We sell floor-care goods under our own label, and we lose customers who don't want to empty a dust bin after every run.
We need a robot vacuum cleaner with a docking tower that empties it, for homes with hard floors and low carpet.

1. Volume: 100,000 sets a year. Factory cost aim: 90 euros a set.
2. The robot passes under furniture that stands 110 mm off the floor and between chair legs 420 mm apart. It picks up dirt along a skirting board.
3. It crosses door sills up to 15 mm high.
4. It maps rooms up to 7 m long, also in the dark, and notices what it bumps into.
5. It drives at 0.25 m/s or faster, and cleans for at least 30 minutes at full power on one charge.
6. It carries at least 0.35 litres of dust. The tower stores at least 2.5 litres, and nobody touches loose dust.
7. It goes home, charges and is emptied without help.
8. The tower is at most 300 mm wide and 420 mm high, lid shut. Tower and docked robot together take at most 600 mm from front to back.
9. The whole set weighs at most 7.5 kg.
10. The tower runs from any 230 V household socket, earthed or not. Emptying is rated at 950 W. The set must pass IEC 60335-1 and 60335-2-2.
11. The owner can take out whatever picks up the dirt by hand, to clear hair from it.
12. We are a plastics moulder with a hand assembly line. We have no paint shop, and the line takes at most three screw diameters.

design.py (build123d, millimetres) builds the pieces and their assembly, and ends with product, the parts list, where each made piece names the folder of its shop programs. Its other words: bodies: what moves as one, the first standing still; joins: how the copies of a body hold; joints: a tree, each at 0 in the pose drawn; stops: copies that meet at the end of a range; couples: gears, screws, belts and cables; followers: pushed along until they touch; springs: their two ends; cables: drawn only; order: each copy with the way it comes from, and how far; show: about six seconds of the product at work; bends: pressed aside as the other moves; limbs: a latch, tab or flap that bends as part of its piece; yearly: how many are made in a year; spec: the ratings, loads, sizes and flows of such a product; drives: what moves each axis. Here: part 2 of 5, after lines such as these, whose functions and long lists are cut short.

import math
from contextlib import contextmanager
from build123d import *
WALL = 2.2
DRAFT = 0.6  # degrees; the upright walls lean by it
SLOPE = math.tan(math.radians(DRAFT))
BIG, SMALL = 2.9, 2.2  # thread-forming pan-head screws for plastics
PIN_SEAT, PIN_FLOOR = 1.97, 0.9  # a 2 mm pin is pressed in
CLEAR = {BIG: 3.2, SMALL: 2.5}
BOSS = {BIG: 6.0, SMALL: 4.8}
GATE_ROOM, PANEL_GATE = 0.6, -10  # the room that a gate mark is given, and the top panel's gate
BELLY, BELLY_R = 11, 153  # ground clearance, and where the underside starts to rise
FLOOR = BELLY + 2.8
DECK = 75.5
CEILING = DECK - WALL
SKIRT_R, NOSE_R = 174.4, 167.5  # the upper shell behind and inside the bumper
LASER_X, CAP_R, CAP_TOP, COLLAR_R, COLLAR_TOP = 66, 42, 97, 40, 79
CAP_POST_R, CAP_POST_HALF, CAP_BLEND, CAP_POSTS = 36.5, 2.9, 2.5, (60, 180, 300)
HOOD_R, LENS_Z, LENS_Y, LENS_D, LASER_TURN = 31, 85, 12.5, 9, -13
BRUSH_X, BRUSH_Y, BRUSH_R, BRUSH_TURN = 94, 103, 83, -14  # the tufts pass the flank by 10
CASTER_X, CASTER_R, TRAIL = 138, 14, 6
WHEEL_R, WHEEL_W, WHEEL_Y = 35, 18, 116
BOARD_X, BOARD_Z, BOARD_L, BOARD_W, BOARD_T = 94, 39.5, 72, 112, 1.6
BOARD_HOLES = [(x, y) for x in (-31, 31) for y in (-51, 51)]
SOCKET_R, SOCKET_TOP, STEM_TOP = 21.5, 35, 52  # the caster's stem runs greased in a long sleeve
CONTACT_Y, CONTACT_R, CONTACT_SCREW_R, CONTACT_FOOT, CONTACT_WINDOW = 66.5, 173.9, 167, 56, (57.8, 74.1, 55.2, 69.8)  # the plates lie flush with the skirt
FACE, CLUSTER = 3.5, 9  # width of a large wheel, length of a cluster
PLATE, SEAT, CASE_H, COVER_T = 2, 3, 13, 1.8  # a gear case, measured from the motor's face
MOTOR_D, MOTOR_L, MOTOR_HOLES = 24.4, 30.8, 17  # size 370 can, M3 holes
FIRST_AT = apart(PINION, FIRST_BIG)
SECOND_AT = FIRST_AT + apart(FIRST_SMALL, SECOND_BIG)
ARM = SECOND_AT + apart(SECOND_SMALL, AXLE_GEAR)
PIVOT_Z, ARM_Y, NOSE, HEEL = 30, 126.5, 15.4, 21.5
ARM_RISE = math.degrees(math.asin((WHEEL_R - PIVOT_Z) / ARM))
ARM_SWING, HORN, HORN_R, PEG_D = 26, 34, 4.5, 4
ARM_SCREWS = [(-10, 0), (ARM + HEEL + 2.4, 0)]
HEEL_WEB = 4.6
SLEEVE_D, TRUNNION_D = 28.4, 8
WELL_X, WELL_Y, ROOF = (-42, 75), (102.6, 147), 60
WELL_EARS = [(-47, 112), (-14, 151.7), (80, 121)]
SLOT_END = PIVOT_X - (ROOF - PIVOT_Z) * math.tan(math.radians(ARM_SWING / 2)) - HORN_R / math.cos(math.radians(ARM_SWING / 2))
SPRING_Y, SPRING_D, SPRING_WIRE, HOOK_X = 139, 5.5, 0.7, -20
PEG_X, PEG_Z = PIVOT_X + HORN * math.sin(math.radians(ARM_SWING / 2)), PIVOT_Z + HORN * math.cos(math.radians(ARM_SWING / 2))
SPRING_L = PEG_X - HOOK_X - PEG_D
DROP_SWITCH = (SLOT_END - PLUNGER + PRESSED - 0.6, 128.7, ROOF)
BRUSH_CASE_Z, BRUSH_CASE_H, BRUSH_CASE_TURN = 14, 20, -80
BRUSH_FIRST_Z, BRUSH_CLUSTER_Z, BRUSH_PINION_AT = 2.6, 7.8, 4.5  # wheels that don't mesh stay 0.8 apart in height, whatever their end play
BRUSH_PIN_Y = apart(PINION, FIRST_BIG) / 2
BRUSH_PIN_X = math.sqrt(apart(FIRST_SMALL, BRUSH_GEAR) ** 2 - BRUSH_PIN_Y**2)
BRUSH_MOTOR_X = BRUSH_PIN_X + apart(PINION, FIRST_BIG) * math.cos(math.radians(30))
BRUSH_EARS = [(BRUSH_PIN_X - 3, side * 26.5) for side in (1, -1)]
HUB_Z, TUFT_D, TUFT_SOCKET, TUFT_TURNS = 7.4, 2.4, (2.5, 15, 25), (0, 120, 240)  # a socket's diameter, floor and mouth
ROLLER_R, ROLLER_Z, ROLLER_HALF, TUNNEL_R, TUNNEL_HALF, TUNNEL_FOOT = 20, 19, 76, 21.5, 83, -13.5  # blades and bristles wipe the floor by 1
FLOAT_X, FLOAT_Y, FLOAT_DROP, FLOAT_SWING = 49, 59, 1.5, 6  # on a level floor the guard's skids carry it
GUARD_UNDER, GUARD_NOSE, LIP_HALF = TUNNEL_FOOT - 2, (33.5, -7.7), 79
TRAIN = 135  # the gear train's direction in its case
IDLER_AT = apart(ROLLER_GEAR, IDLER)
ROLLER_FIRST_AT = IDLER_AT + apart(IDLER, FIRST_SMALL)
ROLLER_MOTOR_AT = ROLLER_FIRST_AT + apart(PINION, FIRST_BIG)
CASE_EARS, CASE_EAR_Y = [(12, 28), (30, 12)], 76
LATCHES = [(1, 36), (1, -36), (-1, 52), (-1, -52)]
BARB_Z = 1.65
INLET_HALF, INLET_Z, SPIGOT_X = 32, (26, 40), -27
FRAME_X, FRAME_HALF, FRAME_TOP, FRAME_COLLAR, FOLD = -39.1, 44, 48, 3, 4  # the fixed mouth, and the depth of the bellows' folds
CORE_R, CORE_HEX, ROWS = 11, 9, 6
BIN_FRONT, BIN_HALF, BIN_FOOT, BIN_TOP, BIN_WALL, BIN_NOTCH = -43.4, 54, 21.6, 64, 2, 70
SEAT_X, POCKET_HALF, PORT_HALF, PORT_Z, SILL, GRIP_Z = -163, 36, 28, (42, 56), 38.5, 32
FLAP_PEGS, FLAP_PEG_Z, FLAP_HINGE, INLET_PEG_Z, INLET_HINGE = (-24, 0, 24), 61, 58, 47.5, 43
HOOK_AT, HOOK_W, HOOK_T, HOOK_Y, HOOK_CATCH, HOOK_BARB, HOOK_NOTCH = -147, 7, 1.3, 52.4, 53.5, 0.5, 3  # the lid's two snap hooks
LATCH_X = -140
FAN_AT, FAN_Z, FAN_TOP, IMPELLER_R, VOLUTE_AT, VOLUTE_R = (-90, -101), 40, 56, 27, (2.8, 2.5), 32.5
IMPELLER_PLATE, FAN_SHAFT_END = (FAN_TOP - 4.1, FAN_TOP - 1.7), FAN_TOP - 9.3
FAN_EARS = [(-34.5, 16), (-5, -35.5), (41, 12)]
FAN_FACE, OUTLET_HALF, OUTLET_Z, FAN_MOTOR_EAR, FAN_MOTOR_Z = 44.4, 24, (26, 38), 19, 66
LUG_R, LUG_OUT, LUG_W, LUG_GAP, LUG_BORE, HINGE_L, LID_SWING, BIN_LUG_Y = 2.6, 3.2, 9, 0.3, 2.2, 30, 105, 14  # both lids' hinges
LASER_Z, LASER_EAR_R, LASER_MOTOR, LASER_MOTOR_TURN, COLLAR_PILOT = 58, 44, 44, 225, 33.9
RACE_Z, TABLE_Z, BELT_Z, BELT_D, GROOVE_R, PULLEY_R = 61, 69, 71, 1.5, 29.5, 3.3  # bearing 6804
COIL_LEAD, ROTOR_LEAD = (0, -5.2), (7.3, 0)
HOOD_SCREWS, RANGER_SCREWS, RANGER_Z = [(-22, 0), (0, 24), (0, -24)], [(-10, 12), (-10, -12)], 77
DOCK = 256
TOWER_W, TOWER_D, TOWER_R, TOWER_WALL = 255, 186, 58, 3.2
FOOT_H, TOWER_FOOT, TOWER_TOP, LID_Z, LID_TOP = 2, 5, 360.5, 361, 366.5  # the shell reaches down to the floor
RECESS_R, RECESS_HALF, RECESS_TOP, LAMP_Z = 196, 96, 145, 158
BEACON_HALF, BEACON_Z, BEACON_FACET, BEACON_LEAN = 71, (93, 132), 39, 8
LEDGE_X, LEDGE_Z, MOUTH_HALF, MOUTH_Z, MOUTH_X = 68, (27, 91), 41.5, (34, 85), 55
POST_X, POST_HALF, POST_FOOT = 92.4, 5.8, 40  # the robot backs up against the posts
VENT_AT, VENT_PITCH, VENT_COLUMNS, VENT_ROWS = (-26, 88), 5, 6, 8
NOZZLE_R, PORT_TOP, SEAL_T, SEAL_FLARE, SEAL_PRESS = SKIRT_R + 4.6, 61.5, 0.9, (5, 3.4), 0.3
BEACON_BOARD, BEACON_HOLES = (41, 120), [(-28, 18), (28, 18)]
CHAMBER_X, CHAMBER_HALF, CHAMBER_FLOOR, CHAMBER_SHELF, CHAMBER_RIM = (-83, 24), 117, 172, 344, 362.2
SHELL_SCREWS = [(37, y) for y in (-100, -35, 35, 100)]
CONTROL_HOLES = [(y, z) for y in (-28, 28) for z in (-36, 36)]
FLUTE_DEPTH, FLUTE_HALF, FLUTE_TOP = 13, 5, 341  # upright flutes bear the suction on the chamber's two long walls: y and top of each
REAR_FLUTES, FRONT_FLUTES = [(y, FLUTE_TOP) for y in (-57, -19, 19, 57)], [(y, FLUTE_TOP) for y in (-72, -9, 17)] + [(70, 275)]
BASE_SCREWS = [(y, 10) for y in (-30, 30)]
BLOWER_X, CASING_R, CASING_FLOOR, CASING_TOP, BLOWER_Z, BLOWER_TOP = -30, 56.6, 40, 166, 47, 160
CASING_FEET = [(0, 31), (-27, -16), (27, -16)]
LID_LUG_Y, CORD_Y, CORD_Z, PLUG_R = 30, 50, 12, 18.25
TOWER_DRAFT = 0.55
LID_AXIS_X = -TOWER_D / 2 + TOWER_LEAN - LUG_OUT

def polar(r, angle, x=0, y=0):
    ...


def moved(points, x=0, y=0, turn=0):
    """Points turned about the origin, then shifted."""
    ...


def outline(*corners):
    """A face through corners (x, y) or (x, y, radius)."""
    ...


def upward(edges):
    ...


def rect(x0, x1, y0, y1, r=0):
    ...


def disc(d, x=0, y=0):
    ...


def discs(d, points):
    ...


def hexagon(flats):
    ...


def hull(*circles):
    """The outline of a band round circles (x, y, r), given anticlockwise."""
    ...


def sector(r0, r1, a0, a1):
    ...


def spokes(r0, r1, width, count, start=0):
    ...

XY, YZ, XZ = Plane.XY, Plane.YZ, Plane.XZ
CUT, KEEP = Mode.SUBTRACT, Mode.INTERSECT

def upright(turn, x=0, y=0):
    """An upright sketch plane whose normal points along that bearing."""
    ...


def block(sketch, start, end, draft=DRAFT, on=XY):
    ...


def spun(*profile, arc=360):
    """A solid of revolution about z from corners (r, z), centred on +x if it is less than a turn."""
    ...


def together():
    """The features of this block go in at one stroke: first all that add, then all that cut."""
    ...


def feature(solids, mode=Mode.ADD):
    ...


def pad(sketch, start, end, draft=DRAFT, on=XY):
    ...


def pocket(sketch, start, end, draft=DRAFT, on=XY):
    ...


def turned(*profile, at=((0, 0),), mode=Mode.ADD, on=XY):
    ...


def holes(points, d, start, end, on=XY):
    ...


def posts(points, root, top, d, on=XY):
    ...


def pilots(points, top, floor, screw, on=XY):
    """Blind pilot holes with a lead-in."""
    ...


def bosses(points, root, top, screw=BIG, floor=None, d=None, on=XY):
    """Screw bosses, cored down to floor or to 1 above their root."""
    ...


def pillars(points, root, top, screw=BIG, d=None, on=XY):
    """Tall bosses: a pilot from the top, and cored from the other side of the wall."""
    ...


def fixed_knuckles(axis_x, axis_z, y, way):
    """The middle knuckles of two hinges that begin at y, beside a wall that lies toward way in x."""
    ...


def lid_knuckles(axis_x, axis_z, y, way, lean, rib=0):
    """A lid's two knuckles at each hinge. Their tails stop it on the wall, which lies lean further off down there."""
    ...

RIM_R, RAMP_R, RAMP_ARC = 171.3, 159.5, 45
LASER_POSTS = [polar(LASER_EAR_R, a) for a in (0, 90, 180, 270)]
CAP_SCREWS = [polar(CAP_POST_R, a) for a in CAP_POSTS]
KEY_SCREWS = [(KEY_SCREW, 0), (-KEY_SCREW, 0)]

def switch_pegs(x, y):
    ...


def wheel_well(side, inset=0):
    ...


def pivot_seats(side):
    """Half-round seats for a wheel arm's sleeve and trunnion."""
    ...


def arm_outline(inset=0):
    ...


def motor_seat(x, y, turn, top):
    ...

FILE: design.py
def wheel_arm(side):
    """The gear case that swings: x runs from the pivot to the axle, z outward from the motor's face."""
    tip = polar(HORN, side * (90 + ARM_SWING / 2 - ARM_RISE))
    shoulder, end = WELL_Y[0] + 2.8 - ARM_Y, WELL_Y[0] - 1 - ARM_Y
    with BuildPart() as arm:
        pad(arm_outline(), 0, CASE_H)
        pad(hull((0, 0, HORN_R), (*tip, HORN_R)), 0, 3.6)
        pad(disc(6.5, *tip), 3.6, SPRING_Y - ARM_Y - 3.2)
        pad(disc(PEG_D + 0.1, *tip), SPRING_Y - ARM_Y - 3.2, SPRING_Y - ARM_Y + 2.9)
        pad(rect(ARM, ARM_SCREWS[1][0], -HEEL_WEB / 2, HEEL_WEB / 2), 0, CASE_H)  # ties the heel's screw boss to the wall
        pocket(arm_outline(1.9), CASE_H, PLATE)
        bosses(ARM_SCREWS, 0, CASE_H, SMALL, floor=1.5, d=5.2)
        pad(discs(5, [(FIRST_AT, 0), (SECOND_AT, 0)]), PLATE, SEAT - 0.15, 0)
        pad(disc(11.6, ARM), PLATE, SEAT - 0.15, 0)
        pad(disc(11.6, ARM), 0, -2, 3)
        turned((MOTOR_D / 2 + 0.1, 0), (NOSE - 0.1, 0), (NOSE - 0.35, shoulder), (SLEEVE_D / 2, shoulder), (SLEEVE_D / 2 - 0.05, end), (MOTOR_D / 2 + 0.4, end))
        motor_seat(0, 0, 0, PLATE)
        holes([(FIRST_AT, 0), (SECOND_AT, 0)], PIN_SEAT, PIN_FLOOR, SEAT)
        holes([(ARM, 0)], 7.95, SEAT - 4.15, SEAT)
        holes([(ARM, 0)], 6, -2, 0)
        holes([tip], 2.6, 0, 7.4)
    return arm.part


def make_left_wheel_arm():
    return wheel_arm(1)


def make_right_wheel_arm():
    return wheel_arm(-1)


def make_arm_cover():
    top, wall = CASE_H + COVER_T, WELL_Y[1] - 2.8 - ARM_Y
    with BuildPart() as cover, together():
        pad(arm_outline(0.15) + hull((ARM + HEEL / 2, 0, 6), (*ARM_SCREWS[1], 2.8)), CASE_H, top, 0)
        pad(arm_outline(2.05) - arm_outline(2.95) - rect(-20, -5, -20, 20), CASE_H, CASE_H - 0.8, 0)
        pad(discs(5, [(FIRST_AT, 0), (SECOND_AT, 0)]), SEAT + CLUSTER + 0.15, top + 1.35, 0)
        pad(disc(11.6, ARM), CASE_H, SEAT + CLUSTER + 0.15, 0)
        pad(disc(11.6, ARM), top, top + 2.2, 3)
        turned((0, top), (5.6, top), (5.6, wall), (TRUNNION_D / 2, wall), (TRUNNION_D / 2 - 0.05, wall + 3.5), (0, wall + 3.5))
        holes([(0, 0)], 5, CASE_H, wall + 2)
        holes([(FIRST_AT, 0), (SECOND_AT, 0)], 2.05, CASE_H - 1, top + 0.3)
        holes([(ARM, 0)], 7.95, CASE_H - 1, SEAT + CLUSTER + 4.15)
        holes([(ARM, 0)], 6, top, top + 3)
        holes(ARM_SCREWS, CLEAR[SMALL], CASE_H, top)
    return cover.part


def housing_body(side, inset):
    """The wheel housing's outside, or its room."""
    box = block(wheel_well(side, inset or 0.15), PIVOT_Z - bool(inset), ROOF - 2 * bool(inset))
    arch = block(disc(2 * (WHEEL_R + 3 - 1.8 * bool(inset)), 0, WHEEL_R), -side * 95, -side * 135, 0, XZ)
    between = block(rect(-41, 41, side * (WELL_Y[0] + (inset or 0.15)), side * (ARM_Y + 2.3 - inset), 0), PIVOT_Z - bool(inset), 80)
    return box + (arch & between)


def wheel_housing(side):
    ears = [(x, side * y) for x, y in WELL_EARS]
    with BuildPart() as housing:
        add(housing_body(side, 0))
        middle = (sum(WELL_X) / 2, side * sum(WELL_Y) / 2)
        for x, y in ears:
            inward = (x, y - side * 6) if abs(y) > WELL_Y[1] else (x + math.copysign(6, middle[0] - x), y)
            pad(hull((x, y, 4), (*inward, 4)), PIVOT_Z, PIVOT_Z + 2, 0)
        add(housing_body(side, 2.3), mode=CUT)
        pad(rect(-0.8, 0.8, side * (ARM_Y + 0.4), side * (ARM_Y + 12)), ROOF - 1, WHEEL_R + HEEL, 0)  # the arm rests on it
        pocket(rect(SLOT_END, WELL_X[1] - 5, side * (ARM_Y - 0.5), side * (SPRING_Y + 3.3)), ROOF - 3, ROOF, 0)
        pad(rect(SLOT_END + 2, WELL_X[1] - 7, side * (SPRING_Y + 3.3), side * (SPRING_Y + 4.9)), ROOF, PEG_Z + 4)  # keeps the spring's hook on the arm's peg
        pad(disc(PEG_D + 0.1, HOOK_X, side * SPRING_Y), ROOF, CEILING - 0.4)
        holes([(HOOK_X, side * SPRING_Y)], 1.6, ROOF - 2, ROOF + 3)
        pad(discs(2.09, switch_pegs(DROP_SWITCH[0], side * DROP_SWITCH[1])), ROOF, ROOF + 5)
        pivot_seats(side)
        holes(ears, CLEAR[BIG], PIVOT_Z, PIVOT_Z + 2)
    return housing.part


def make_left_wheel_housing():
    return wheel_housing(1)


def make_right_wheel_housing():
    return wheel_housing(-1)


SHAFT_ENDS, SHAFT_STEP, SHAFT_D, SHAFT_TIP = (-18, 16), -3, 5, 4.5
SHAFT_PROFILE = [(0, SHAFT_ENDS[0]), (SHAFT_TIP / 2 - 0.3, SHAFT_ENDS[0]), (SHAFT_TIP / 2, SHAFT_ENDS[0] + 0.5), (SHAFT_TIP / 2, SHAFT_STEP), (SHAFT_D / 2, SHAFT_STEP + 0.6),
                 (SHAFT_D / 2, SHAFT_ENDS[1] - 0.3), (SHAFT_D / 2 - 0.3, SHAFT_ENDS[1]), (0, SHAFT_ENDS[1])]


def make_wheel_shaft():
    with BuildPart() as shaft:
        turned(*SHAFT_PROFILE)
    return shaft.part


TYRE_SEAT, SEAT_DRAFT = 30.5, 0.8


def make_wheel_rim():
    half = WHEEL_W / 2
    with BuildPart() as rim, together():
        for way in (1, -1):
            pad(disc(2 * TYRE_SEAT) - disc(2 * TYRE_SEAT - 4), 0, way * half, SEAT_DRAFT)
            pad(disc(9), 0, way * 7.5)
            pad(spokes(3.5, TYRE_SEAT - 1, 1.4, 6), 0, way * 5.5)
        pad(disc(2 * TYRE_SEAT - 2), -1, 1, 0)
        turned((0, -7.5), (SHAFT_TIP / 2 + 0.1, -7.5), (SHAFT_TIP / 2 - 0.035, -4.5), (SHAFT_TIP / 2 - 0.035, 4.5), (SHAFT_TIP / 2 + 0.3, 7.5), (0, 7.5), mode=CUT)
    return rim.part


def make_tyre():
    """It is moulded over the rim and bonds to it; the rim's crown keys it sideways."""
    blocks = 24
    with BuildPart() as tyre, together():
        pad(disc(2 * WHEEL_R - 3.6), -WHEEL_W / 2, WHEEL_W / 2, 0)
        for way in (1, -1):
            pocket(disc(2 * TYRE_SEAT), 0, way * WHEEL_W / 2, SEAT_DRAFT)
            pad([sector(WHEEL_R - 2.5, WHEEL_R, a - 4.5, a + 4.5) for a in [(k + (way > 0) / 2) * 360 / blocks for k in range(blocks)]], 0, way * WHEEL_W / 2, 0)
    return tyre.part


def make_wheel_spring():
    with BuildPart() as spring:
        pad(disc(SPRING_D) - disc(SPRING_D - 2 * SPRING_WIRE), 0, SPRING_L, 0)
    return spring.part


# ======================================================================= caster
FORK_Z, AXLE_L, STEM_GROOVE, STEM_END = SOCKET_TOP - 5.9, 26, (STEM_TOP + 0.15, STEM_TOP + 0.8), STEM_TOP + 2.2
STEM_PROFILE = [(0, FORK_Z - 0.9), (2.8, FORK_Z - 0.9), (3, FORK_Z - 0.7), (3, FORK_Z), (2, FORK_Z), (2, STEM_GROOVE[0]), (1.6, STEM_GROOVE[0]), (1.6, STEM_GROOVE[1]), (2, STEM_GROOVE[1]),
                (2, STEM_END - 0.3), (1.7, STEM_END), (0, STEM_END)]


def make_caster_fork():
    with BuildPart() as fork:
        turned((0, FORK_Z), (16.5, FORK_Z), (16.5, FORK_Z + 2.4, 1), (0, FORK_Z + 2.4))
        cheek = hull((-TRAIL, CASTER_R, 3.5), (-1, FORK_Z, 8.8)) & rect(-20, 20, 0, FORK_Z + 1)
        for side in (1, -1):
            add(block(cheek, side * 9, side * 14, 0, XZ) & block(rect(-20, 20, -side * 10.3, -side * (AXLE_L / 2 + 0.2)), FORK_Z + 1, 0))
        holes([(0, 0)], 3.94, FORK_Z, FORK_Z + 3)
        pocket(disc(2.94, -TRAIL, CASTER_R), -14, 14, 0, XZ)
    return fork.part


def make_caster_roller():
    with BuildPart() as roller:
        Sphere(CASTER_R)
        add(block(disc(40), -10, 10, 0), mode=KEEP)
        for way in (1, -1):
            turned((3.3, way * 10), (12, way * 10), (12, way * 7.6), (10.6, way * 7.6), (10.5, way * 0.9), (3.45, way * 0.9), mode=CUT)
        turned((0, -10), (1.8, -10), (1.58, -8), (1.58, 8), (1.8, 10), (0, 10), mode=CUT)
    return roller.part


def make_caster_stem():
    """Headed under the fork's top; its groove takes a DIN 6799 3.2 clip."""
    with BuildPart() as stem:
        turned(*STEM_PROFILE)
    return stem.part


# ======================================================================= side brushes
BRUSH_PINS = [(BRUSH_PIN_X, -BRUSH_PIN_Y), (BRUSH_PIN_X, BRUSH_PIN_Y)]


def brush_outline(inset=0):
    return hull((0, 0, 15.6 - inset), (*BRUSH_PINS[0], 15 - inset), (BRUSH_MOTOR_X, 0, 13.8 - inset), (*BRUSH_PINS[1], 15 - inset))


def brush_flange():
    return brush_outline() + hull(*[(x, y, 4) for x, y in BRUSH_EARS])


def make_brush_case():
    with BuildPart() as case:
        pad(brush_flange(), BRUSH_CASE_H, BRUSH_CASE_H - 2, 1.5)
        pad(brush_outline(0.1), BRUSH_CASE_H - 2, 0, 1)
        pad(disc(11), 0, BELLY - BRUSH_CASE_Z, 1.5)
        pocket(brush_outline(1.7), BRUSH_CASE_H, 1.7, 1)
        pad([disc(9.6), disc(5, *BRUSH_PINS[0])], 1.7, BRUSH_FIRST_Z - 0.15, 5)
        pad(disc(4.8, *BRUSH_PINS[1]), 1.7, BRUSH_CLUSTER_Z - 0.15, 1.5)
        pocket(disc(7.22), 3, -3, 0.8)
        pocket(discs(PIN_SEAT, BRUSH_PINS), BRUSH_CLUSTER_Z, 0, 0)
        holes(BRUSH_EARS, CLEAR[BIG], BRUSH_CASE_H - 2, BRUSH_CASE_H)
    return case.part


def make_brush_case_lid():
    """z from its underside."""
    with BuildPart() as lid, together():
        pad(brush_flange(), 0, PLATE, 0)
        pad(brush_outline(1.85) - brush_outline(2.8) - rect(BRUSH_MOTOR_X - 4, 50, -20, 20), 0, -1.2, 0)
        pad(disc(4.5, *BRUSH_PINS[0]), 0, BRUSH_FIRST_Z + CLUSTER + 0.15 - BRUSH_CASE_H)
        pad(disc(4.5, *BRUSH_PINS[1]), 0, BRUSH_CLUSTER_Z + CLUSTER + 0.15 - BRUSH_CASE_H)
        pad(disc(9), 0, -2, 0)
        holes([(0, 0)], 5.7, -2, 1)
        pocket(discs(2.24, BRUSH_PINS), -9, 0.4)
        motor_seat(BRUSH_MOTOR_X, 0, 0, PLATE)
        holes(BRUSH_EARS, CLEAR[BIG], 0, PLATE)
    return lid.part


def make_brush_hub(drilled=True):
    """z from the level of its three sockets. A square drives it, so its screw carries no torque."""
    d, floor, mouth = TUFT_SOCKET
    with BuildPart() as hub:
        turned((0, -3), (10, -3), (14, 0), (14, 1.5), (12.5, 3), (0, 3))
        for angle in TUFT_TURNS:
            pad(hull((-0.8, 0, 2.15), (0.8, 0, 2.15)), 10, mouth, 0, upright(angle))
            if drilled:
                pocket(disc(d), floor, mouth, 0, upright(angle))
        turned((5, 3), (5, -0.8), (9.3, -0.8), (11, 0.8), (11, 3), mode=CUT)
        holes([(0, 0)], 5, -3, -1.4)
        holes([(0, 0)], CLEAR[SMALL], -2, 1)
        pocket(rect(-2.45, 2.45, -2.45, 2.45, 0.5), 0, 3, 0)
    return hub.part


def make_bristle_tuft():
    rows = [(25.1, 0, 2.2, 1.7), (37, -1, 2.4, 1.5), (50, -3.5, 3, 1.25), (64, -5.8, 4.2, 0.9), (BRUSH_R, 0.7 - HUB_Z, 5.5, 0.6)]
    with BuildPart() as tuft:
        pad(disc(TUFT_D), TUFT_SOCKET[1], rows[0][0], 0, YZ)
        add(Solid.make_loft([Wire.make_ellipse(wide, high, Plane((r, 0, z), x_dir=(0, 1, 0), z_dir=(1, 0, 0))) for r, z, wide, high in rows]))
    return tuft.part


# ======================================================================= roller module, about the roller's axis
def tunnel(r, half, lean):
    """The housing's outside (lean -1: it narrows again below the axis) or its room (lean 1)."""
    foot = TUNNEL_FOOT - (lean > 0)
    wide = r - lean * foot * SLOPE
    section = (disc(2 * r) & rect(-r - 1, r + 1, 0, r + 1)) + outline((-r, 0), (-wide, foot), (wide, foot), (r, 0))
    ends = block(rect(-40, 40, -half, half), foot, 30) if lean > 0 else block(rect(-40, 40, -half, half), 0, 30) + block(rect(-40, 40, -half, half), 0, foot)
    return block(section, -90, 90, 0, XZ) & ends


def tunnel_room():
    return tunnel(TUNNEL_R, TUNNEL_HALF - 2, 1)


def end_notch(grow=0):
    return (disc(14 + 2 * grow) & rect(-9, 9, 0, 9)) + outline((-7 - grow, 0), (-7.2 - grow, -15), (7.2 + grow, -15), (7 + grow, 0))


def spigot(grow):
    return rect(-INLET_HALF - grow, INLET_HALF + grow, INLET_Z[0] - ROLLER_Z - grow, INLET_Z[1] - ROLLER_Z + grow, 2 + grow)


def make_roller_housing():
    with BuildPart() as housing:
        add(tunnel(TUNNEL_R + WALL, TUNNEL_HALF, -1))
        # the belt takes the guard's latches, two pivot arms and two rests
        belt = rect(-26, 26, 1 - TUNNEL_HALF, TUNNEL_HALF - 1) + [rect(20, FLOAT_X + 3, side * (FLOAT_Y - 8), side * FLOAT_Y) for side in (1, -1)]
        belt += [rect(20, 28, y + math.copysign(4.2, y), y + math.copysign(6.2, y)) for way, y in LATCHES if way > 0]
        pad(belt + [rect(-34, -20, side * 67, side * 77) for side in (1, -1)] + rect(20, CASE_EARS[1][0] + 3.5, CASE_EAR_Y - 4, CASE_EAR_Y + 4), -1, 1, 0)
        for side in (1, -1):
            pad(disc(4, FLOAT_X, 0), -side * (FLOAT_Y - 3), -side * (FLOAT_Y + 7), 0, XZ)
            add(block(outline((15, 0), (FLOAT_X - 4, 0), (FLOAT_X - 4, 2), (15, 13)), -90, 90, 0, XZ) & block(rect(0, 50, side * (FLOAT_Y - 5), side * (FLOAT_Y - 3)), 0, 14))
        pad(spigot(2.1), -4, SPIGOT_X, on=YZ)
        bosses([(CASE_EARS[0][0], CASE_EAR_Y)], 17, CASE_EARS[0][1], SMALL, floor=20.8)
        bosses([(CASE_EARS[1][0], CASE_EAR_Y)], 0, CASE_EARS[1][1], SMALL)
        add(tunnel_room(), mode=CUT)
        pocket(spigot(0.1), SPIGOT_X, 0, on=YZ)
        for side in (1, -1):
            pocket(end_notch(0.1), side * (TUNNEL_HALF - 3), side * (TUNNEL_HALF + 1), 0, XZ)
    return housing.part


def latch_window(way, y):
    return rect(way * 23.7, way * 26.4, y - 4.2, y + 4.2)


def guard_ramp():
    """The side view of the front bar's top, which rises to the belly's height."""
    return [(TUNNEL_R + WALL, TUNNEL_FOOT), (GUARD_NOSE[0], GUARD_NOSE[1] + 2)]


def make_roller_guard():
    """Its front bar is a ramp that lifts it over a sill; two skids run on the floor and close the mouth's ends."""
    ends, (heel, nose) = (-TUNNEL_HALF - 1, TUNNEL_HALF - 0.2), guard_ramp()
    section = outline((-28.4, TUNNEL_FOOT), (-27.7, GUARD_UNDER), (heel[0], GUARD_UNDER, 4), GUARD_NOSE, nose, heel)
    skid = outline((-24, GUARD_UNDER), (-16, -ROLLER_Z, 6), (0, -ROLLER_Z, 6), (9, GUARD_UNDER))
    hook = [(27.6, 4), (26.6, 4), (25.4, BARB_Z + 0.5), (25.4, BARB_Z), (26.2, BARB_Z - 0.8)]  # a 45 degree back: it pulls off by hand
    with BuildPart() as guard:
        add(block(section, -90, 90, 0, XZ) & block(rect(-40, 40, *ends), 0, GUARD_UNDER - 1))
        pocket(rect(-15.6, 15.6, 3.4 - TUNNEL_HALF, TUNNEL_HALF - 3.4, 1), TUNNEL_FOOT, GUARD_UNDER, 0)
        pocket([latch_window(*latch) for latch in LATCHES], GUARD_UNDER, 0)
        for way, y in LATCHES:
            root = TUNNEL_FOOT + (2 if way > 0 else -1)
            add(block(outline(*[(way * x, z) for x, z in [(26.4, root), (28.2, root), *hook]]), -90, 90, 0, XZ) & block(rect(-40, 40, y - 4, y + 4), root, 5))
        for side in (1, -1):
            pad(rect(-6.9, 6.9, side * (TUNNEL_HALF - 2.2), side * (TUNNEL_HALF - 0.4)), TUNNEL_FOOT, -7.05)
            add(block(skid, -90, 90, 0, XZ) & block(rect(-40, 40, side * (TUNNEL_HALF - 3.2), side * (TUNNEL_HALF - 0.8)), GUARD_UNDER, -ROLLER_Z - 1, 1))
    return guard.part


def lip_section():
    return outline((-23, GUARD_UNDER), (-23, GUARD_UNDER - 1), (-16.2, GUARD_UNDER - 1), (-11.4, -ROLLER_Z), (-10.6, -ROLLER_Z), (-15.6, GUARD_UNDER))


def make_scraper_lip():
    """It wipes the floor behind the roller, shuts the mouth there, and leads what is flung aft up to the inlet."""
    with BuildPart() as lip:
        pad(lip_section(), -LIP_HALF, LIP_HALF, 0)
    return lip.part


def roller_case_outline(inset=0):
    r = 14.6 - inset
    band = hull((0, 0, r - 1.6), (IDLER_AT, 0, r)) + hull((IDLER_AT, 0, r), (ROLLER_MOTOR_AT, 0, r))
    return band.rotate(Axis.Z, TRAIN)


ROLLER_PINS = [polar(IDLER_AT, TRAIN), polar(ROLLER_FIRST_AT, TRAIN)]
ROLLER_MOTOR = polar(ROLLER_MOTOR_AT, TRAIN)
ROLLER_SCREWS = moved([(ROLLER_MOTOR_AT + 11.8, 0), (4, -14)], turn=TRAIN)


def make_roller_gear_case():
    """Seen from the robot's left: x points aft, z outward from the motor's face."""
    with BuildPart() as case:
        pad(roller_case_outline(), 0, CASE_H)
        pad([rect(-x - 4, -x + 4, z - 1, z + 3) for x, z in CASE_EARS], 0, PLATE, 0)
        pad([rect(-x - 4, -x + 4, z - 0.07, z + 2.07) for x, z in CASE_EARS], 0, CASE_EAR_Y - TUNNEL_HALF - 3.5)
        pocket(roller_case_outline(1.8), CASE_H, PLATE)
        bosses(ROLLER_SCREWS, 0, CASE_H, SMALL, floor=1.5, d=5.2)
        pad(disc(14), 0, -2.5, 0)
        pad(discs(4.6, ROLLER_PINS) + [disc(11)], PLATE, SEAT - 0.15, 0)
        holes([(0, 0)], 8.15, -2.5, SEAT)
        holes(ROLLER_PINS, PIN_SEAT, PIN_FLOOR, SEAT)
        motor_seat(*ROLLER_MOTOR, TRAIN, PLATE)
        for x, z in CASE_EARS:
            pocket(disc(CLEAR[SMALL], -x, CASE_EAR_Y - TUNNEL_HALF), -z + 1, -z - 3, 0, XZ)
    return case.part


def make_roller_gear_cover():
    top = CASE_H + COVER_T
    with BuildPart() as cover, together():
        pad(roller_case_outline(0.15) + disc(5.6, *ROLLER_SCREWS[1]), CASE_H, top, 0)
        pad(discs(4.6, ROLLER_PINS) + [disc(10)], SEAT + CLUSTER + 0.15, top + 1.1, 0)
        holes([(0, 0)], 6.55, CASE_H - 1, top + 2)
        holes(ROLLER_PINS, 2.05, CASE_H - 1, top + 0.3)
        holes(ROLLER_SCREWS, CLEAR[SMALL], CASE_H, top)
    return cover.part


def tee(neck, foot, grow=0):
    """The T that holds a blade or a row of bristles in the roller's core."""
    half = [(6.8 - grow, foot / 2 + grow), (8.6 + grow, foot / 2 + grow), (8.6 + grow, neck / 2 + grow)]
    return half, [(x, -y) for x, y in half[::-1]]


def core_section():
    left, right = tee(1.8, 3.8, 0.1)
    slot = outline(*left, (CORE_R + 1, 1), (CORE_R + 1, -1), *right)
    return disc(2 * CORE_R) - hexagon(CORE_HEX).rotate(Axis.Z, 30) - [slot.rotate(Axis.Z, 360 * k / ROWS) for k in range(ROWS)]


def blade_section():
    left, right = tee(1.8, 3.8)
    return outline(*left, (CORE_R + 1, 0.9), (ROLLER_R, 0.5), (ROLLER_R, -0.5), (CORE_R + 1, -0.9), *right)


def make_roller_core():
    with BuildPart() as core:
        pad(core_section(), -ROLLER_HALF, ROLLER_HALF, 0)
    return core.part


def make_roller_blade():
    with BuildPart() as blade:
        pad(blade_section(), -ROLLER_HALF, ROLLER_HALF, 0)
    return blade.part


def make_bristle_strip():
    (left, right), reach = tee(1.8, 3.8), ROLLER_R - CORE_R + 0.2
    with BuildPart() as strip:
        pad(outline(*left, (CORE_R, 0.9), (CORE_R, -0.9), *right), -ROLLER_HALF, ROLLER_HALF, 0)
        pad([Pos(CORE_R - 0.2, z) * outline((0, -1.4), (reach, -2.6), (reach, 2.6), (0, 1.4)) for z in range(-72, 73, 6)], -0.85, 0.85, 0, XZ)
    return strip.part


def roller_cap(socket, draft):
    """A hair shield with a hexagon that is pressed into the core."""
    with BuildPart() as cap:
        turned((0, 0), (12.5, 0), (12.5, 2.6), (11, 2.6), (11, 1.6), (5.5, 1.6), (5.5, 2.2), (0, 2.2))
        pad(hexagon(CORE_HEX + 0.08).rotate(Axis.Z, 30), 0, -9)
        pocket(socket, 2.2, -9, draft)
    return cap.part


def make_roller_drive_cap():
    return roller_cap(rect(-2.97, 2.97, -2.97, 2.97, 0.7), DRAFT)


def make_roller_idle_cap():
    return roller_cap(disc(2.94), 0)


def make_roller_bearing():
    """It lies in the housing's end notch; z runs outward from the roller's cap."""
    with BuildPart() as bearing:
        pad(disc(18) & rect(-10, 10, -7, 10), 0.4, 2.2, 0)
        pad(end_notch() & rect(-10, 10, -7, 10), 2.2, 5, 0)
        pad(disc(7), 0.4, 0, 0)
        pocket(disc(11) - disc(6.4), 5, 2.2, 0)
        holes([(0, 0)], 3.12, 0, 5)
    return bearing.part


def bellows_skin(outside):
    """Two cuffs with two folds between them: the outer or the inner face."""
    start, end = SPIGOT_X - 0.3, FRAME_X + FRAME_COLLAR + 0.3
    cuff, pitch = 3.2 if outside else 1.6, (end - start) / 4
    folds = [(start + pitch * k, cuff + FOLD * (k % 2)) for k in range(5)]
    stations = [(SPIGOT_X + 3.5, cuff), *folds, (FRAME_X, cuff)]
    return Solid.make_loft([(YZ.offset(x).location * spigot(grow)).outer_wire() for x, grow in stations], ruled=True)


def make_bellows():
    """Stretched over the housing's spigot and the inlet frame's collar; its folds follow the roller's float."""
    with BuildPart() as bellows:
        add(bellows_skin(True))
        add(bellows_skin(False), mode=CUT)
    return bellows.part


def make_inlet_frame():
    """The fixed mouth that the bin seals against."""
    with BuildPart() as frame, together():
        pad(rect(-FRAME_HALF, FRAME_HALF, FLOOR - ROLLER_Z, FRAME_TOP - ROLLER_Z, 1.5), FRAME_X - 2, FRAME_X, 0, YZ)
        pad(spigot(1.9), FRAME_X, FRAME_X + FRAME_COLLAR, on=YZ)
        pocket(spigot(0.1), FRAME_X - 2, FRAME_X + FRAME_COLLAR, on=YZ)
    return frame.part


def make_inlet_gasket():
    with BuildPart() as gasket:
        pad(spigot(4.2) - spigot(0.2), 0, 4, 0)
    return gasket.part


# ======================================================================= bin and fan
def bin_plan(inset=0):
    plan = rect(-200, BIN_FRONT - inset, inset - BIN_HALF, BIN_HALF - inset, max(4 - inset, 1)) & disc(2 * (SKIRT_R - 0.4 - inset))
    notches = [rect(HOOK_AT - HOOK_W / 2 - 2 - inset, HOOK_AT + HOOK_W / 2 + 2 + inset, side * (BIN_HALF - HOOK_NOTCH - inset), side * 70) for side in (1, -1)]
    return plan - rect(-200, SEAT_X + inset, -POCKET_HALF - inset, POCKET_HALF + inset) - notches


def bin_room():
    return block(bin_plan(BIN_WALL), BIN_TOP, BIN_FOOT + BIN_WALL)


FILTER_X, FILTER_Y, FILTER_TOP = (FAN_AT[0] - 40, FAN_AT[0] + 40), (-51.5, -37.5), BIN_TOP - 1.4
BIN_AXIS_X = BIN_FRONT + LUG_OUT


def hook_plan(side, inner, outer, grow=0):
    return rect(HOOK_AT - HOOK_W / 2 - grow, HOOK_AT + HOOK_W / 2 + grow, side * inner, side * outer)


def hook_windows():
    return [hook_plan(side, HOOK_Y - HOOK_BARB - 0.6, HOOK_Y, 0.2) for side in (1, -1)]


def make_bin():
    with BuildPart() as dust_bin:
        pad(bin_plan(), BIN_TOP, BIN_FOOT)
        pad(rect(-200, SEAT_X + 1, -POCKET_HALF - 1, POCKET_HALF + 1) & disc(2 * SKIRT_R - 1.4), SILL - 2.6, SILL, 0)
        pad(rect(-200, SEAT_X, -POCKET_HALF - 1, POCKET_HALF + 1) & (disc(2 * SKIRT_R - 1.4) - disc(2 * SKIRT_R - 5.4)), SILL - 2.6, GRIP_Z)  # the fingers pull behind this lip, under the latch's tab
        pad([hook_plan(side, BIN_HALF - HOOK_NOTCH - 1, HOOK_Y - 0.1, 0.5) for side in (1, -1)], BIN_TOP, HOOK_CATCH)  # the lid's hooks catch under these
        fixed_knuckles(BIN_AXIS_X, BIN_TOP, BIN_LUG_Y, -1)
        add(bin_room(), mode=CUT)
        floor = BIN_FOOT + 1
        # rails for the filter
        for x, way in zip(FILTER_X, (-1, 1)):
            rail = rect(x, x + way * 2, 1 - BIN_HALF, FILTER_Y[1] + 2) + rect(x - way * 3, x + way * 2, FILTER_Y[1], FILTER_Y[1] + 2)
            pad(rail, floor, FILTER_TOP)
        pocket(spigot(0).moved(Pos(0, ROLLER_Z)), BIN_FRONT + 1, BIN_FRONT - 3, 0, YZ)
        holes([(y, INLET_PEG_Z) for y in FLAP_PEGS], 2.8, BIN_FRONT + 1, BIN_FRONT - 3, YZ)
        pocket(rect(-PORT_HALF, PORT_HALF, *PORT_Z, 3), SEAT_X - 1, SEAT_X + 3, 0, YZ)
        holes([(y, FLAP_PEG_Z) for y in FLAP_PEGS], 2.8, SEAT_X - 1, SEAT_X + 3, YZ)
        pocket(rect(FAN_AT[0] - OUTLET_HALF, FAN_AT[0] + OUTLET_HALF, *OUTLET_Z, 2), BIN_HALF + 1, BIN_HALF - 3, 0, XZ)
    return dust_bin.part


def make_bin_lid():
    top = BIN_TOP + 2
    plan = rect(-200, BIN_FRONT, -BIN_HALF, BIN_HALF, 4) & disc(2 * SKIRT_R - 0.8)
    with BuildPart() as lid:
        pad(plan, BIN_TOP, top, 0)
        pad((plan - disc(2 * SKIRT_R - 4.8)) - rect(-200, 0, -8, 8), top, BIN_NOTCH - 0.5)
        pad(rect(-200, -160, -8.5, 8.5) & (plan - disc(2 * SKIRT_R - 4.8)), top, top + 0.3, 0)
        lip = bin_plan(BIN_WALL + 2.4) - bin_plan(BIN_WALL + 3.8)
        pad(lip - rect(FILTER_X[0] - 3, FILTER_X[1] + 3, -60, FILTER_Y[1] + 3), BIN_TOP, BIN_TOP - 2, 0)
        pad(rect(-147, -145, -40, 40), BIN_TOP, 33)  # leads the emptying air along the floor
        posts([(LATCH_X, 0)], BIN_TOP, BIN_TOP - 5, BOSS[SMALL])
        pilots([(LATCH_X, 0)], top, BIN_TOP - 3.8, SMALL)
        # two hooks snap under the bin's pads; their backs are steep, so that the lid opens only to a pull of about 15 N
        tip = HOOK_Y - 0.2 - HOOK_BARB
        hook = [(HOOK_Y, BIN_TOP), (HOOK_Y, HOOK_CATCH + 0.15), (tip, HOOK_CATCH - 0.55), (tip, HOOK_CATCH - 1), (HOOK_Y + 0.3, HOOK_CATCH - 3), (HOOK_Y + HOOK_T - 0.15, HOOK_CATCH - 3), (HOOK_Y + HOOK_T, BIN_TOP)]
        for side in (1, -1):
            add(block(outline(*[(side * y, z) for y, z in hook]), -200, 0, 0, YZ) & block(hook_plan(side, 40, 70), BIN_TOP, 40))
        pocket(hook_windows(), top, BIN_TOP, 0)
        with together():
            lid_knuckles(BIN_AXIS_X, BIN_TOP, BIN_LUG_Y, -1, 0.07, 12)
    return lid.part


def make_bin_gasket():
    """Foam round the lid's lip: squeezed by a quarter, it seals the lid and the filter's top."""
    with BuildPart() as gasket:
        pad(bin_plan(BIN_WALL - 0.45) - bin_plan(BIN_WALL + 2.8), 0, 2, 0)
    return gasket.part


def make_bin_latch():
    """A leaf with a barb that catches behind the shell's rim, and a thumb tab."""
    seat, leaf, barb = BIN_TOP + 2, BIN_NOTCH - 2, -RIM_R + 0.1
    with BuildPart() as latch:
        pad(outline((LATCH_X + 4.5, seat), (LATCH_X + 4.5, seat + 1.5), (LATCH_X - 4, seat + 1.5), (LATCH_X - 6, leaf + 1.5), (barb + 6, leaf + 1.5), (barb + 1, BIN_NOTCH + 0.9), (barb, BIN_NOTCH + 0.9),
                    (barb, leaf + 1.5), (barb - 6, leaf + 1.5), (barb - 6, leaf), (LATCH_X - 6.8, leaf), (LATCH_X - 4.8, seat)), -7, 7, 0, XZ)
        holes([(LATCH_X, 0)], CLEAR[SMALL], seat, leaf)
    return latch.part


def flap(half, foot, hinge, peg_z, thick):
    """Silicone, hinged at a thin groove and held by three barbed pegs; z runs aft from its seat."""
    with BuildPart() as leaf:
        pad(rect(-half, half, foot, peg_z + 2.4, 2), 0, thick, 0)
        pocket(rect(-40, 40, hinge - 0.8, hinge + 0.8), thick, 0.4 * thick, 15)
        turned((0, 0), (1.45, 0), (1.45, -BIN_WALL - 0.05), (1.8, -BIN_WALL - 0.05), (1, -4), (0, -4), at=[(y, peg_z) for y in FLAP_PEGS])
    return leaf.part


def make_emptying_flap():
    return flap(PORT_HALF + 3, SILL + 1, FLAP_HINGE, FLAP_PEG_Z, 2)


def make_inlet_flap():
    """The air lifts it; it falls shut and keeps the dirt in when the bin is carried."""
    return flap(INLET_HALF + 2, INLET_Z[0] - 1.8, INLET_HINGE, INLET_PEG_Z, 1.5)

def volute(grow):
    return disc(2 * (VOLUTE_R + grow), *VOLUTE_AT) + rect(13 - grow, VOLUTE_AT[0] + VOLUTE_R - 0.3 + grow, -42, 0)


def fan_duct(inset):
    half = OUTLET_HALF + 5.5 - inset
    return hull((0, 0, 17 - inset), (half - 3, FAN_FACE - inset - 3, 3), (3 - half, FAN_FACE - inset - 3, 3))


def fan_duct_room():
    return block(fan_duct(1.7), FLOOR, FAN_Z)


def fan_ears():
    return [hull((x, y, 4), (x * 0.8, y * 0.8, 4)) for x, y in FAN_EARS]


def make_fan_scroll():
    """The volute above; below it a duct, closed by the chassis, from the bin's outlet to the eye."""
    with BuildPart() as scroll:
        pad(fan_duct(0), FAN_Z, FLOOR)
        add(fan_duct_room(), mode=CUT)
        pad(volute(2) + fan_duct(0) + fan_ears(), FAN_Z, FAN_Z + 2, 0)
        pad(volute(2) - volute(0) - rect(13, VOLUTE_AT[0] + VOLUTE_R - 0.3, -50, -30), FAN_Z + 2, FAN_TOP)
        posts(FAN_EARS, FAN_Z + 2, FAN_TOP, 6)
        holes(FAN_EARS, 3.5, FAN_TOP, FAN_Z)
        turned((0, FAN_Z), (14, FAN_Z), (13, FAN_Z + 1), (13, FAN_Z + 2), (0, FAN_Z + 2), mode=CUT)
        pocket(rect(-OUTLET_HALF, OUTLET_HALF, *OUTLET_Z, 2), -FAN_FACE - 1, 3 - FAN_FACE, 0, XZ)
    return scroll.part


FAN_MOTOR_EARS = [polar(FAN_MOTOR_EAR, a) for a in (90, 210, 330)]


def make_fan_cover():
    with BuildPart() as cover:
        pad(volute(2) + fan_ears(), FAN_TOP, FAN_TOP + 2, 0)
        pad(disc(2 * VOLUTE_R - 0.2, *VOLUTE_AT) - disc(2 * VOLUTE_R - 2.6, *VOLUTE_AT), FAN_TOP, FAN_TOP - 1, 0)
        bosses(FAN_MOTOR_EARS, FAN_TOP + 1, FAN_MOTOR_Z, SMALL)
        holes([(0, 0)], 10.2, FAN_TOP, FAN_TOP + 2)
        holes(FAN_EARS, CLEAR[BIG], FAN_TOP, FAN_TOP + 2)
    return cover.part


def make_impeller():
    """Nine backward-curved blades hang from the back plate; it turns clockwise from above. The motor's shaft is pressed in to the end of the bore."""
    plate, top = IMPELLER_PLATE
    blade = upward([Edge.make_three_point_arc(polar(12, 0), polar(19, 26), polar(IMPELLER_R - 0.3, 46)), Edge.make_line(polar(IMPELLER_R - 0.3, 46), polar(IMPELLER_R - 0.3, 50.5)),
                    Edge.make_three_point_arc(polar(IMPELLER_R - 0.3, 50.5), polar(19, 32), polar(12, 9)), Edge.make_line(polar(12, 9), polar(12, 0))])
    with BuildPart() as impeller:
        turned((0, top), (IMPELLER_R, top), (IMPELLER_R, plate), (4.4, plate, 2), (3, FAN_SHAFT_END - 1.4, 1), (0, FAN_SHAFT_END - 1.4))
        pad([blade.rotate(Axis.Z, a) for a in range(0, 360, 40)], plate, FAN_Z + 2.8)
        turned((0, top), (1.86, top), (1.46, top - 0.4), (1.46, FAN_SHAFT_END), (0, FAN_SHAFT_END), mode=CUT)
    return impeller.part


GASKET_SHAPE = (OUTLET_HALF + 4.5, OUTLET_HALF, 10.2, 6)  # half lengths and half heights, outside and inside


def make_fan_gasket():
    long, short, high, low = GASKET_SHAPE
    with BuildPart() as gasket:
        pad(rect(-long, long, -high, high, 3) - rect(-short, short, -low, low, 2), 0, 4.5, 0)
    return gasket.part


# ======================================================================= laser unit, about its axis
LASER_MOTOR_AT = polar(LASER_MOTOR, LASER_MOTOR_TURN)
FORK_R, RACE_TOP, HOOD_FOOT, HOOD_TOP = 25.6, RACE_Z + 7, TABLE_Z + 3, CAP_TOP - 3.5


def make_laser_base():
    top = LASER_Z + PLATE
    with BuildPart() as base, together():
        pad(hull((0, 0, 34), (*LASER_MOTOR_AT, 13)) + [hull((0, 0, 9), (x, y, 4)) for x, y in LASER_POSTS], LASER_Z, top, 0)
        turned((14.6, top), (18.1, top), (18, RACE_TOP), (16.3, RACE_TOP), (16.1, RACE_TOP - 0.4), (16.02, RACE_Z), (14.7, RACE_Z))
        turned((0, top), (5.5, top), (5.5, RACE_Z), (3.98, RACE_Z), (3.9, RACE_TOP - 1), (0, RACE_TOP - 1))
        holes([(0, 0)], 4.6, LASER_Z, RACE_TOP)
        pocket(hull((0, COIL_LEAD[1] + 0.1, 0.9), (0, COIL_LEAD[1] - 1.9, 0.9)), LASER_Z, RACE_Z, 0)
        pad(rect(FORK_R - 6, FORK_R + 6, -3.7, 3.7) - rect(FORK_R - 4.55, FORK_R + 4.55, -2.3, 2.3), top, top + 2.5)
        pocket(rect(FORK_R - 2.5, FORK_R + 2.5, -1.8, 1.8), LASER_Z, top, 0)
        holes([LASER_MOTOR_AT], 6.5, LASER_Z, top)
        holes(moved([(0, MOTOR_HOLES / 2), (0, -MOTOR_HOLES / 2)], *LASER_MOTOR_AT, LASER_MOTOR_TURN), 3.2, LASER_Z, top)
        holes(LASER_POSTS, CLEAR[BIG], LASER_Z, top)
    return base.part


def make_laser_platform():
    """Its rim is the belt's lower flank; the hood's edge is the upper one."""
    with BuildPart() as platform:
        turned((8.1, RACE_Z), (9.7, RACE_Z), (9.9, RACE_Z + 0.4), (9.98, RACE_TOP), (11.4, RACE_TOP), (11.5, TABLE_Z), (HOOD_R, TABLE_Z), (HOOD_R, TABLE_Z + 0.7), (GROOVE_R, BELT_Z - 0.6),
               (GROOVE_R, HOOD_FOOT), (GROOVE_R - 8.5, HOOD_FOOT), (GROOVE_R - 9, BELT_Z), (6.6, BELT_Z), (6.6, RACE_TOP), (8, RACE_TOP))
        pad([sector(FORK_R - 0.6, FORK_R + 0.6, a - 6, a + 6) for a in range(0, 360, 24) if all(math.dist(polar(FORK_R, a), s) > 5.5 for s in HOOD_SCREWS)], TABLE_Z, TABLE_Z - 4.5)
        bosses(RANGER_SCREWS, BELT_Z - 1, RANGER_Z, SMALL, floor=BELT_Z - 0.6)
        holes(HOOD_SCREWS, CLEAR[SMALL], TABLE_Z, HOOD_FOOT)
        pocket(rect(5, ROTOR_LEAD[0] + 0.7, -0.9, 0.9), RACE_TOP, BELT_Z, 0)
    return platform.part


def hood_room():
    return spun((0, HOOD_FOOT), (HOOD_R - 1.6, HOOD_FOOT), (HOOD_R - 1.85, HOOD_TOP - 1.5, 0.6), (0, HOOD_TOP - 1.5))


def make_laser_hood():
    with BuildPart() as hood:
        turned((0, HOOD_FOOT), (HOOD_R, HOOD_FOOT), (HOOD_R - 0.25, HOOD_TOP, 1.5), (0, HOOD_TOP))
        add(hood_room(), mode=CUT)
        bosses(HOOD_SCREWS, HOOD_TOP - 1, HOOD_FOOT, SMALL, floor=HOOD_FOOT + 15, d=4.2)
        pocket(discs(LENS_D + 0.2, [(LENS_Y, LENS_Z), (-LENS_Y, LENS_Z)]), HOOD_R + 1, 20, on=YZ)
    return hood.part


def make_laser_pulley():
    with BuildPart() as pulley:
        turned((0.97, 0), (2.6, 0), (2.6, 3), (PULLEY_R + 1.5, 3), (PULLEY_R + 1.5, 3.6), (PULLEY_R, 4.4), (PULLEY_R, 5.6), (PULLEY_R + 1.5, 6.4), (PULLEY_R + 1.5, 7), (0.97, 7))
    return pulley.part


def post_blends(level, root, half):
    """The round corners of the turret's windows: beside each post they sweep in from that level."""
    way, inner, outer = math.copysign(1, level - root), CAP_POST_R + CAP_POST_HALF - 2.6, CAP_POST_R + CAP_POST_HALF - 0.6
    tip, end = level + way * (CAP_BLEND + 0.1), half + CAP_BLEND + 1.1
    for side in (1, -1):
        corner = outline((side * half, root), (side * half, tip), (side * (half + 1), tip), (side * (half + 1), level, CAP_BLEND), (side * end, level), (side * end, root))
        blend = block(corner, inner - 1, outer + 1, 0, YZ) & block(rect(inner, outer, -10, 10), root, tip)
        feature([blend.rotate(Axis.Z, a) for a in CAP_POSTS])


def make_turret_collar():
    with BuildPart() as collar:
        turned((HOOD_R + 1.6, DECK - 1.5), (COLLAR_PILOT - 0.3, DECK - 1.5), (COLLAR_PILOT, DECK - 1.1), (COLLAR_PILOT, DECK), (COLLAR_R, DECK), (COLLAR_R - 0.04, COLLAR_TOP, 0.8), (HOOD_R + 1.67, COLLAR_TOP))
        holes(CAP_SCREWS, CLEAR[SMALL], DECK, COLLAR_TOP)
        post_blends(COLLAR_TOP, COLLAR_TOP - 1, CAP_POST_HALF)
    return collar.part


def make_turret_cap():
    rim = CAP_TOP - 3.4
    with BuildPart() as cap:
        turned((0, CAP_TOP), (CAP_R - 0.05, CAP_TOP, 1), (CAP_R, rim), (CAP_R - 2, rim), (CAP_R - 2.05, CAP_TOP - 2), (0, CAP_TOP - 2))
        pad([Rot(0, 0, a) * Pos(CAP_POST_R, 0) * rect(-CAP_POST_HALF, CAP_POST_HALF, -CAP_POST_HALF, CAP_POST_HALF, 1) for a in CAP_POSTS], CAP_TOP - 1, COLLAR_TOP)
        post_blends(rim, CAP_TOP - 1, CAP_POST_HALF - 1.05)
        pilots(CAP_SCREWS, COLLAR_TOP, CAP_TOP - 2, SMALL)
    return cap.part


# ======================================================================= circuit boards, bare
def board(shape, points, d):
    with BuildPart() as plate:
        pad(shape, 0, BOARD_T, 0)
        holes(points, d, 0, BOARD_T)
    return plate.part


MAIN_BOARD = (-BOARD_L / 2, BOARD_L / 2, -BOARD_W / 2, BOARD_W / 2, 2)
KEY_BOARD, CONTROL_BOARD, BEACON_PLATE = (-32, 32, -18, 8, 2), (-33, 33, -41, 41, 2), (-33, 33, -18, 23, 2)


def make_main_board():
    return board(rect(*MAIN_BOARD), BOARD_HOLES, 3.2)


def make_button_board():
    return board(rect(*KEY_BOARD), KEY_SCREWS, 2.7)


def make_dock_board():
    return board(rect(*CONTROL_BOARD), CONTROL_HOLES, 3.2)


def make_beacon_board():
    return board(rect(*BEACON_PLATE), BEACON_HOLES, 2.7)


# ======================================================================= tower, about its centre on the floor
def tower_plan(inset=0):
    return rect(inset - TOWER_D / 2, TOWER_D / 2 - inset, inset - TOWER_W / 2, TOWER_W / 2 - inset, TOWER_R - inset)


def tower_room():
    return block(tower_plan(TOWER_WALL), TOWER_FOOT, TOWER_TOP - TOWER_WALL, TOWER_DRAFT)


def recess_notch(inset=0):
    return block(rect(40, 120, inset - RECESS_HALF - 1.3, RECESS_HALF + 1.3 - inset), TOWER_FOOT - 1, RECESS_TOP - inset)


def cord_notch():
    r = 5.1
    return block((disc(2 * r, CORD_Y, CORD_Z) & rect(0, 99, CORD_Z, 20)) + outline((CORD_Y - r, CORD_Z), (CORD_Y - r - 0.2, 0), (CORD_Y + r + 0.2, 0), (CORD_Y + r, CORD_Z)), -TOWER_D / 2 - 2, 4 - TOWER_D / 2, 0, YZ)


def chamber_plan(inset=0):
    (x0, x1), half = CHAMBER_X, CHAMBER_HALF - inset
    return outline((x0 + inset, -half, 45 - inset), (x1 - inset, -half, 7 - min(inset, 5)), (x1 - inset, half, 7 - min(inset, 5)), (x0 + inset, half, 45 - inset))


def flutes(grow=0):
    """The section of each flute at the chamber's floor, and its top."""
    found = []
    for wall, way, row in ((CHAMBER_X[0], 1, REAR_FLUTES), (CHAMBER_X[1], -1, FRONT_FLUTES)):
        for y, top in row:
            tip, half = wall + way * (FLUTE_DEPTH + grow), FLUTE_HALF + grow
            section = outline((wall - way * 3, y - half - 2), (tip, y - half, 3 + grow), (tip, y + half, 3 + grow), (wall - way * 3, y + half + 2))
            found.append((section, top + grow))
    return found


def fluted_plan(inset):
    return chamber_plan(inset) - [section for section, _ in flutes(inset - 1.3)]


def make_tower_shell():
    vents = [(VENT_AT[0] + (c - (VENT_COLUMNS - 1) / 2) * VENT_PITCH, VENT_AT[1] + (r - (VENT_ROWS - 1) / 2) * VENT_PITCH) for c in range(VENT_COLUMNS) for r in range(VENT_ROWS)]
    with BuildPart() as shell:
        pad(tower_plan(), TOWER_FOOT, TOWER_TOP, TOWER_DRAFT)
        add([tower_room(), recess_notch(), cord_notch()], mode=CUT)
        with together():
            pocket(chamber_plan(-0.5), TOWER_TOP - TOWER_WALL, TOWER_TOP, 0)
            holes(SHELL_SCREWS, CLEAR[BIG], TOWER_TOP - TOWER_WALL, TOWER_TOP)
            holes([(0, LAMP_Z)], 3.05, TOWER_D / 2, TOWER_D / 2 - 5.5, YZ)
            for side in (1, -1):
                pocket(discs(2.6, vents), side * TOWER_W / 2, side * (TOWER_W / 2 - 5.5), 0, XZ)
            holes(BASE_SCREWS, CLEAR[BIG], -TOWER_D / 2, 4 - TOWER_D / 2, YZ)
            pocket([rect(y - 1.5, y + 1.5, 45, 125, 1.4) for y in range(-56, 57, 8)], -TOWER_D / 2, 5.5 - TOWER_D / 2, 1, YZ)  # exhaust
        with together():
            fixed_knuckles(LID_AXIS_X, LID_Z, LID_LUG_Y, 1)
            pocket(rect(LID_AXIS_X + LUG_R, 0, -60, 60), TOWER_TOP, LID_Z + 1, 0)
    return shell.part


def recess(r):
    return disc(2 * r, DOCK)


def recess_x(y):
    return DOCK - math.sqrt(RECESS_R**2 - y**2)


CASING_POSTS = moved(CASING_FEET, BLOWER_X)


def make_tower_base():
    """Its plate runs on under the recess as a sill. Three webs join the casing's pillars into one tube, and a gusset stands out from each."""
    back, root = TOWER_WALL + 0.1 - TOWER_D / 2, TOWER_FOOT - 1
    with BuildPart() as base, together():
        pad(tower_plan(0.8), FOOT_H, TOWER_FOOT, 0)
        pad((tower_plan(TOWER_WALL + 0.3) - recess(RECESS_R + 2.6)) - (tower_plan(TOWER_WALL + 2.3) - recess(RECESS_R + 4.6)), TOWER_FOOT, 14)
        pad([rect(-89, 56.5, y - 0.7, y + 0.7) for y in (-5, 5)] + [rect(x - 0.7, x + 0.7, -123.5, 123.5) for x in (-38, 20)], TOWER_FOOT, 10)
        pillars(CASING_POSTS, root, CASING_FLOOR, d=7)
        for (x, y), (u, v) in zip(CASING_POSTS, CASING_POSTS[1:] + CASING_POSTS[:1]):
            along, out = (Pos(x, y) * Rot(0, 0, math.degrees(math.atan2(*way))) for way in ((v - y, u - x), (y, x - BLOWER_X)))
            pad(along * rect(2, math.dist((x, y), (u, v)) - 2, -1.1, 1.1), root, CASING_FLOOR - 1)
            gusset = block(outline((2, root), (16, root), (2, CASING_FLOOR - 1)), -2, 2, 0, XZ) & block(rect(0, 20, -1.1, 1.1), root, CASING_FLOOR)
            feature([out * gusset])
        pad([rect(back, back + 12, y - 2.8, y + 2.8) for y, _ in BASE_SCREWS], root, 13)
        pilots(BASE_SCREWS, back, back + 11, BIG, YZ)
        pocket((recess(RECESS_R + 2.6) - recess(RECESS_R + 0.1)) & rect(0, 99, -5, 5), TOWER_FOOT, TOWER_FOOT - GATE_ROOM, 0)  # room for the insert's gate mark
        pocket(hull((CORD_Y, CORD_Z, 5.1), (CORD_Y, CORD_Z + 6, 5.3)), 2 - TOWER_D / 2, 6.5 - TOWER_D / 2, 0, YZ)
    return base.part


def beacon_opening(grow=0):
    """The niche of the beacon window; it narrows inward."""
    return block(rect(-BEACON_HALF - grow, BEACON_HALF + grow, BEACON_Z[0] - grow, BEACON_Z[1] + grow, 4 + grow), 75, 44, on=YZ)


def mouth(grow=0):
    return rect(-MOUTH_HALF - grow, MOUTH_HALF + grow, MOUTH_Z[0] - grow, MOUTH_Z[1] + grow, 5 + grow)


def contact_posts(inset=0):
    return [rect(y - POST_HALF + inset, y + POST_HALF - inset, POST_FOOT + inset, LEDGE_Z[1] - inset, 2.4 - inset) for y in (CONTACT_Y, -CONTACT_Y)]


def ledge_room(grow=0):
    return rect(-54 - grow, 54 + grow, LEDGE_Z[0] + 2 - grow, LEDGE_Z[1] - 2 + grow)


def port(grow=0):
    """The air's way from the bin's pocket to the duct."""
    return rect(-POCKET_HALF - grow, POCKET_HALF + grow, SILL + 0.2 - grow, PORT_TOP + grow, 0.5 + grow)


BEACON_POSTS = moved(BEACON_HOLES, 0, BEACON_BOARD[1])
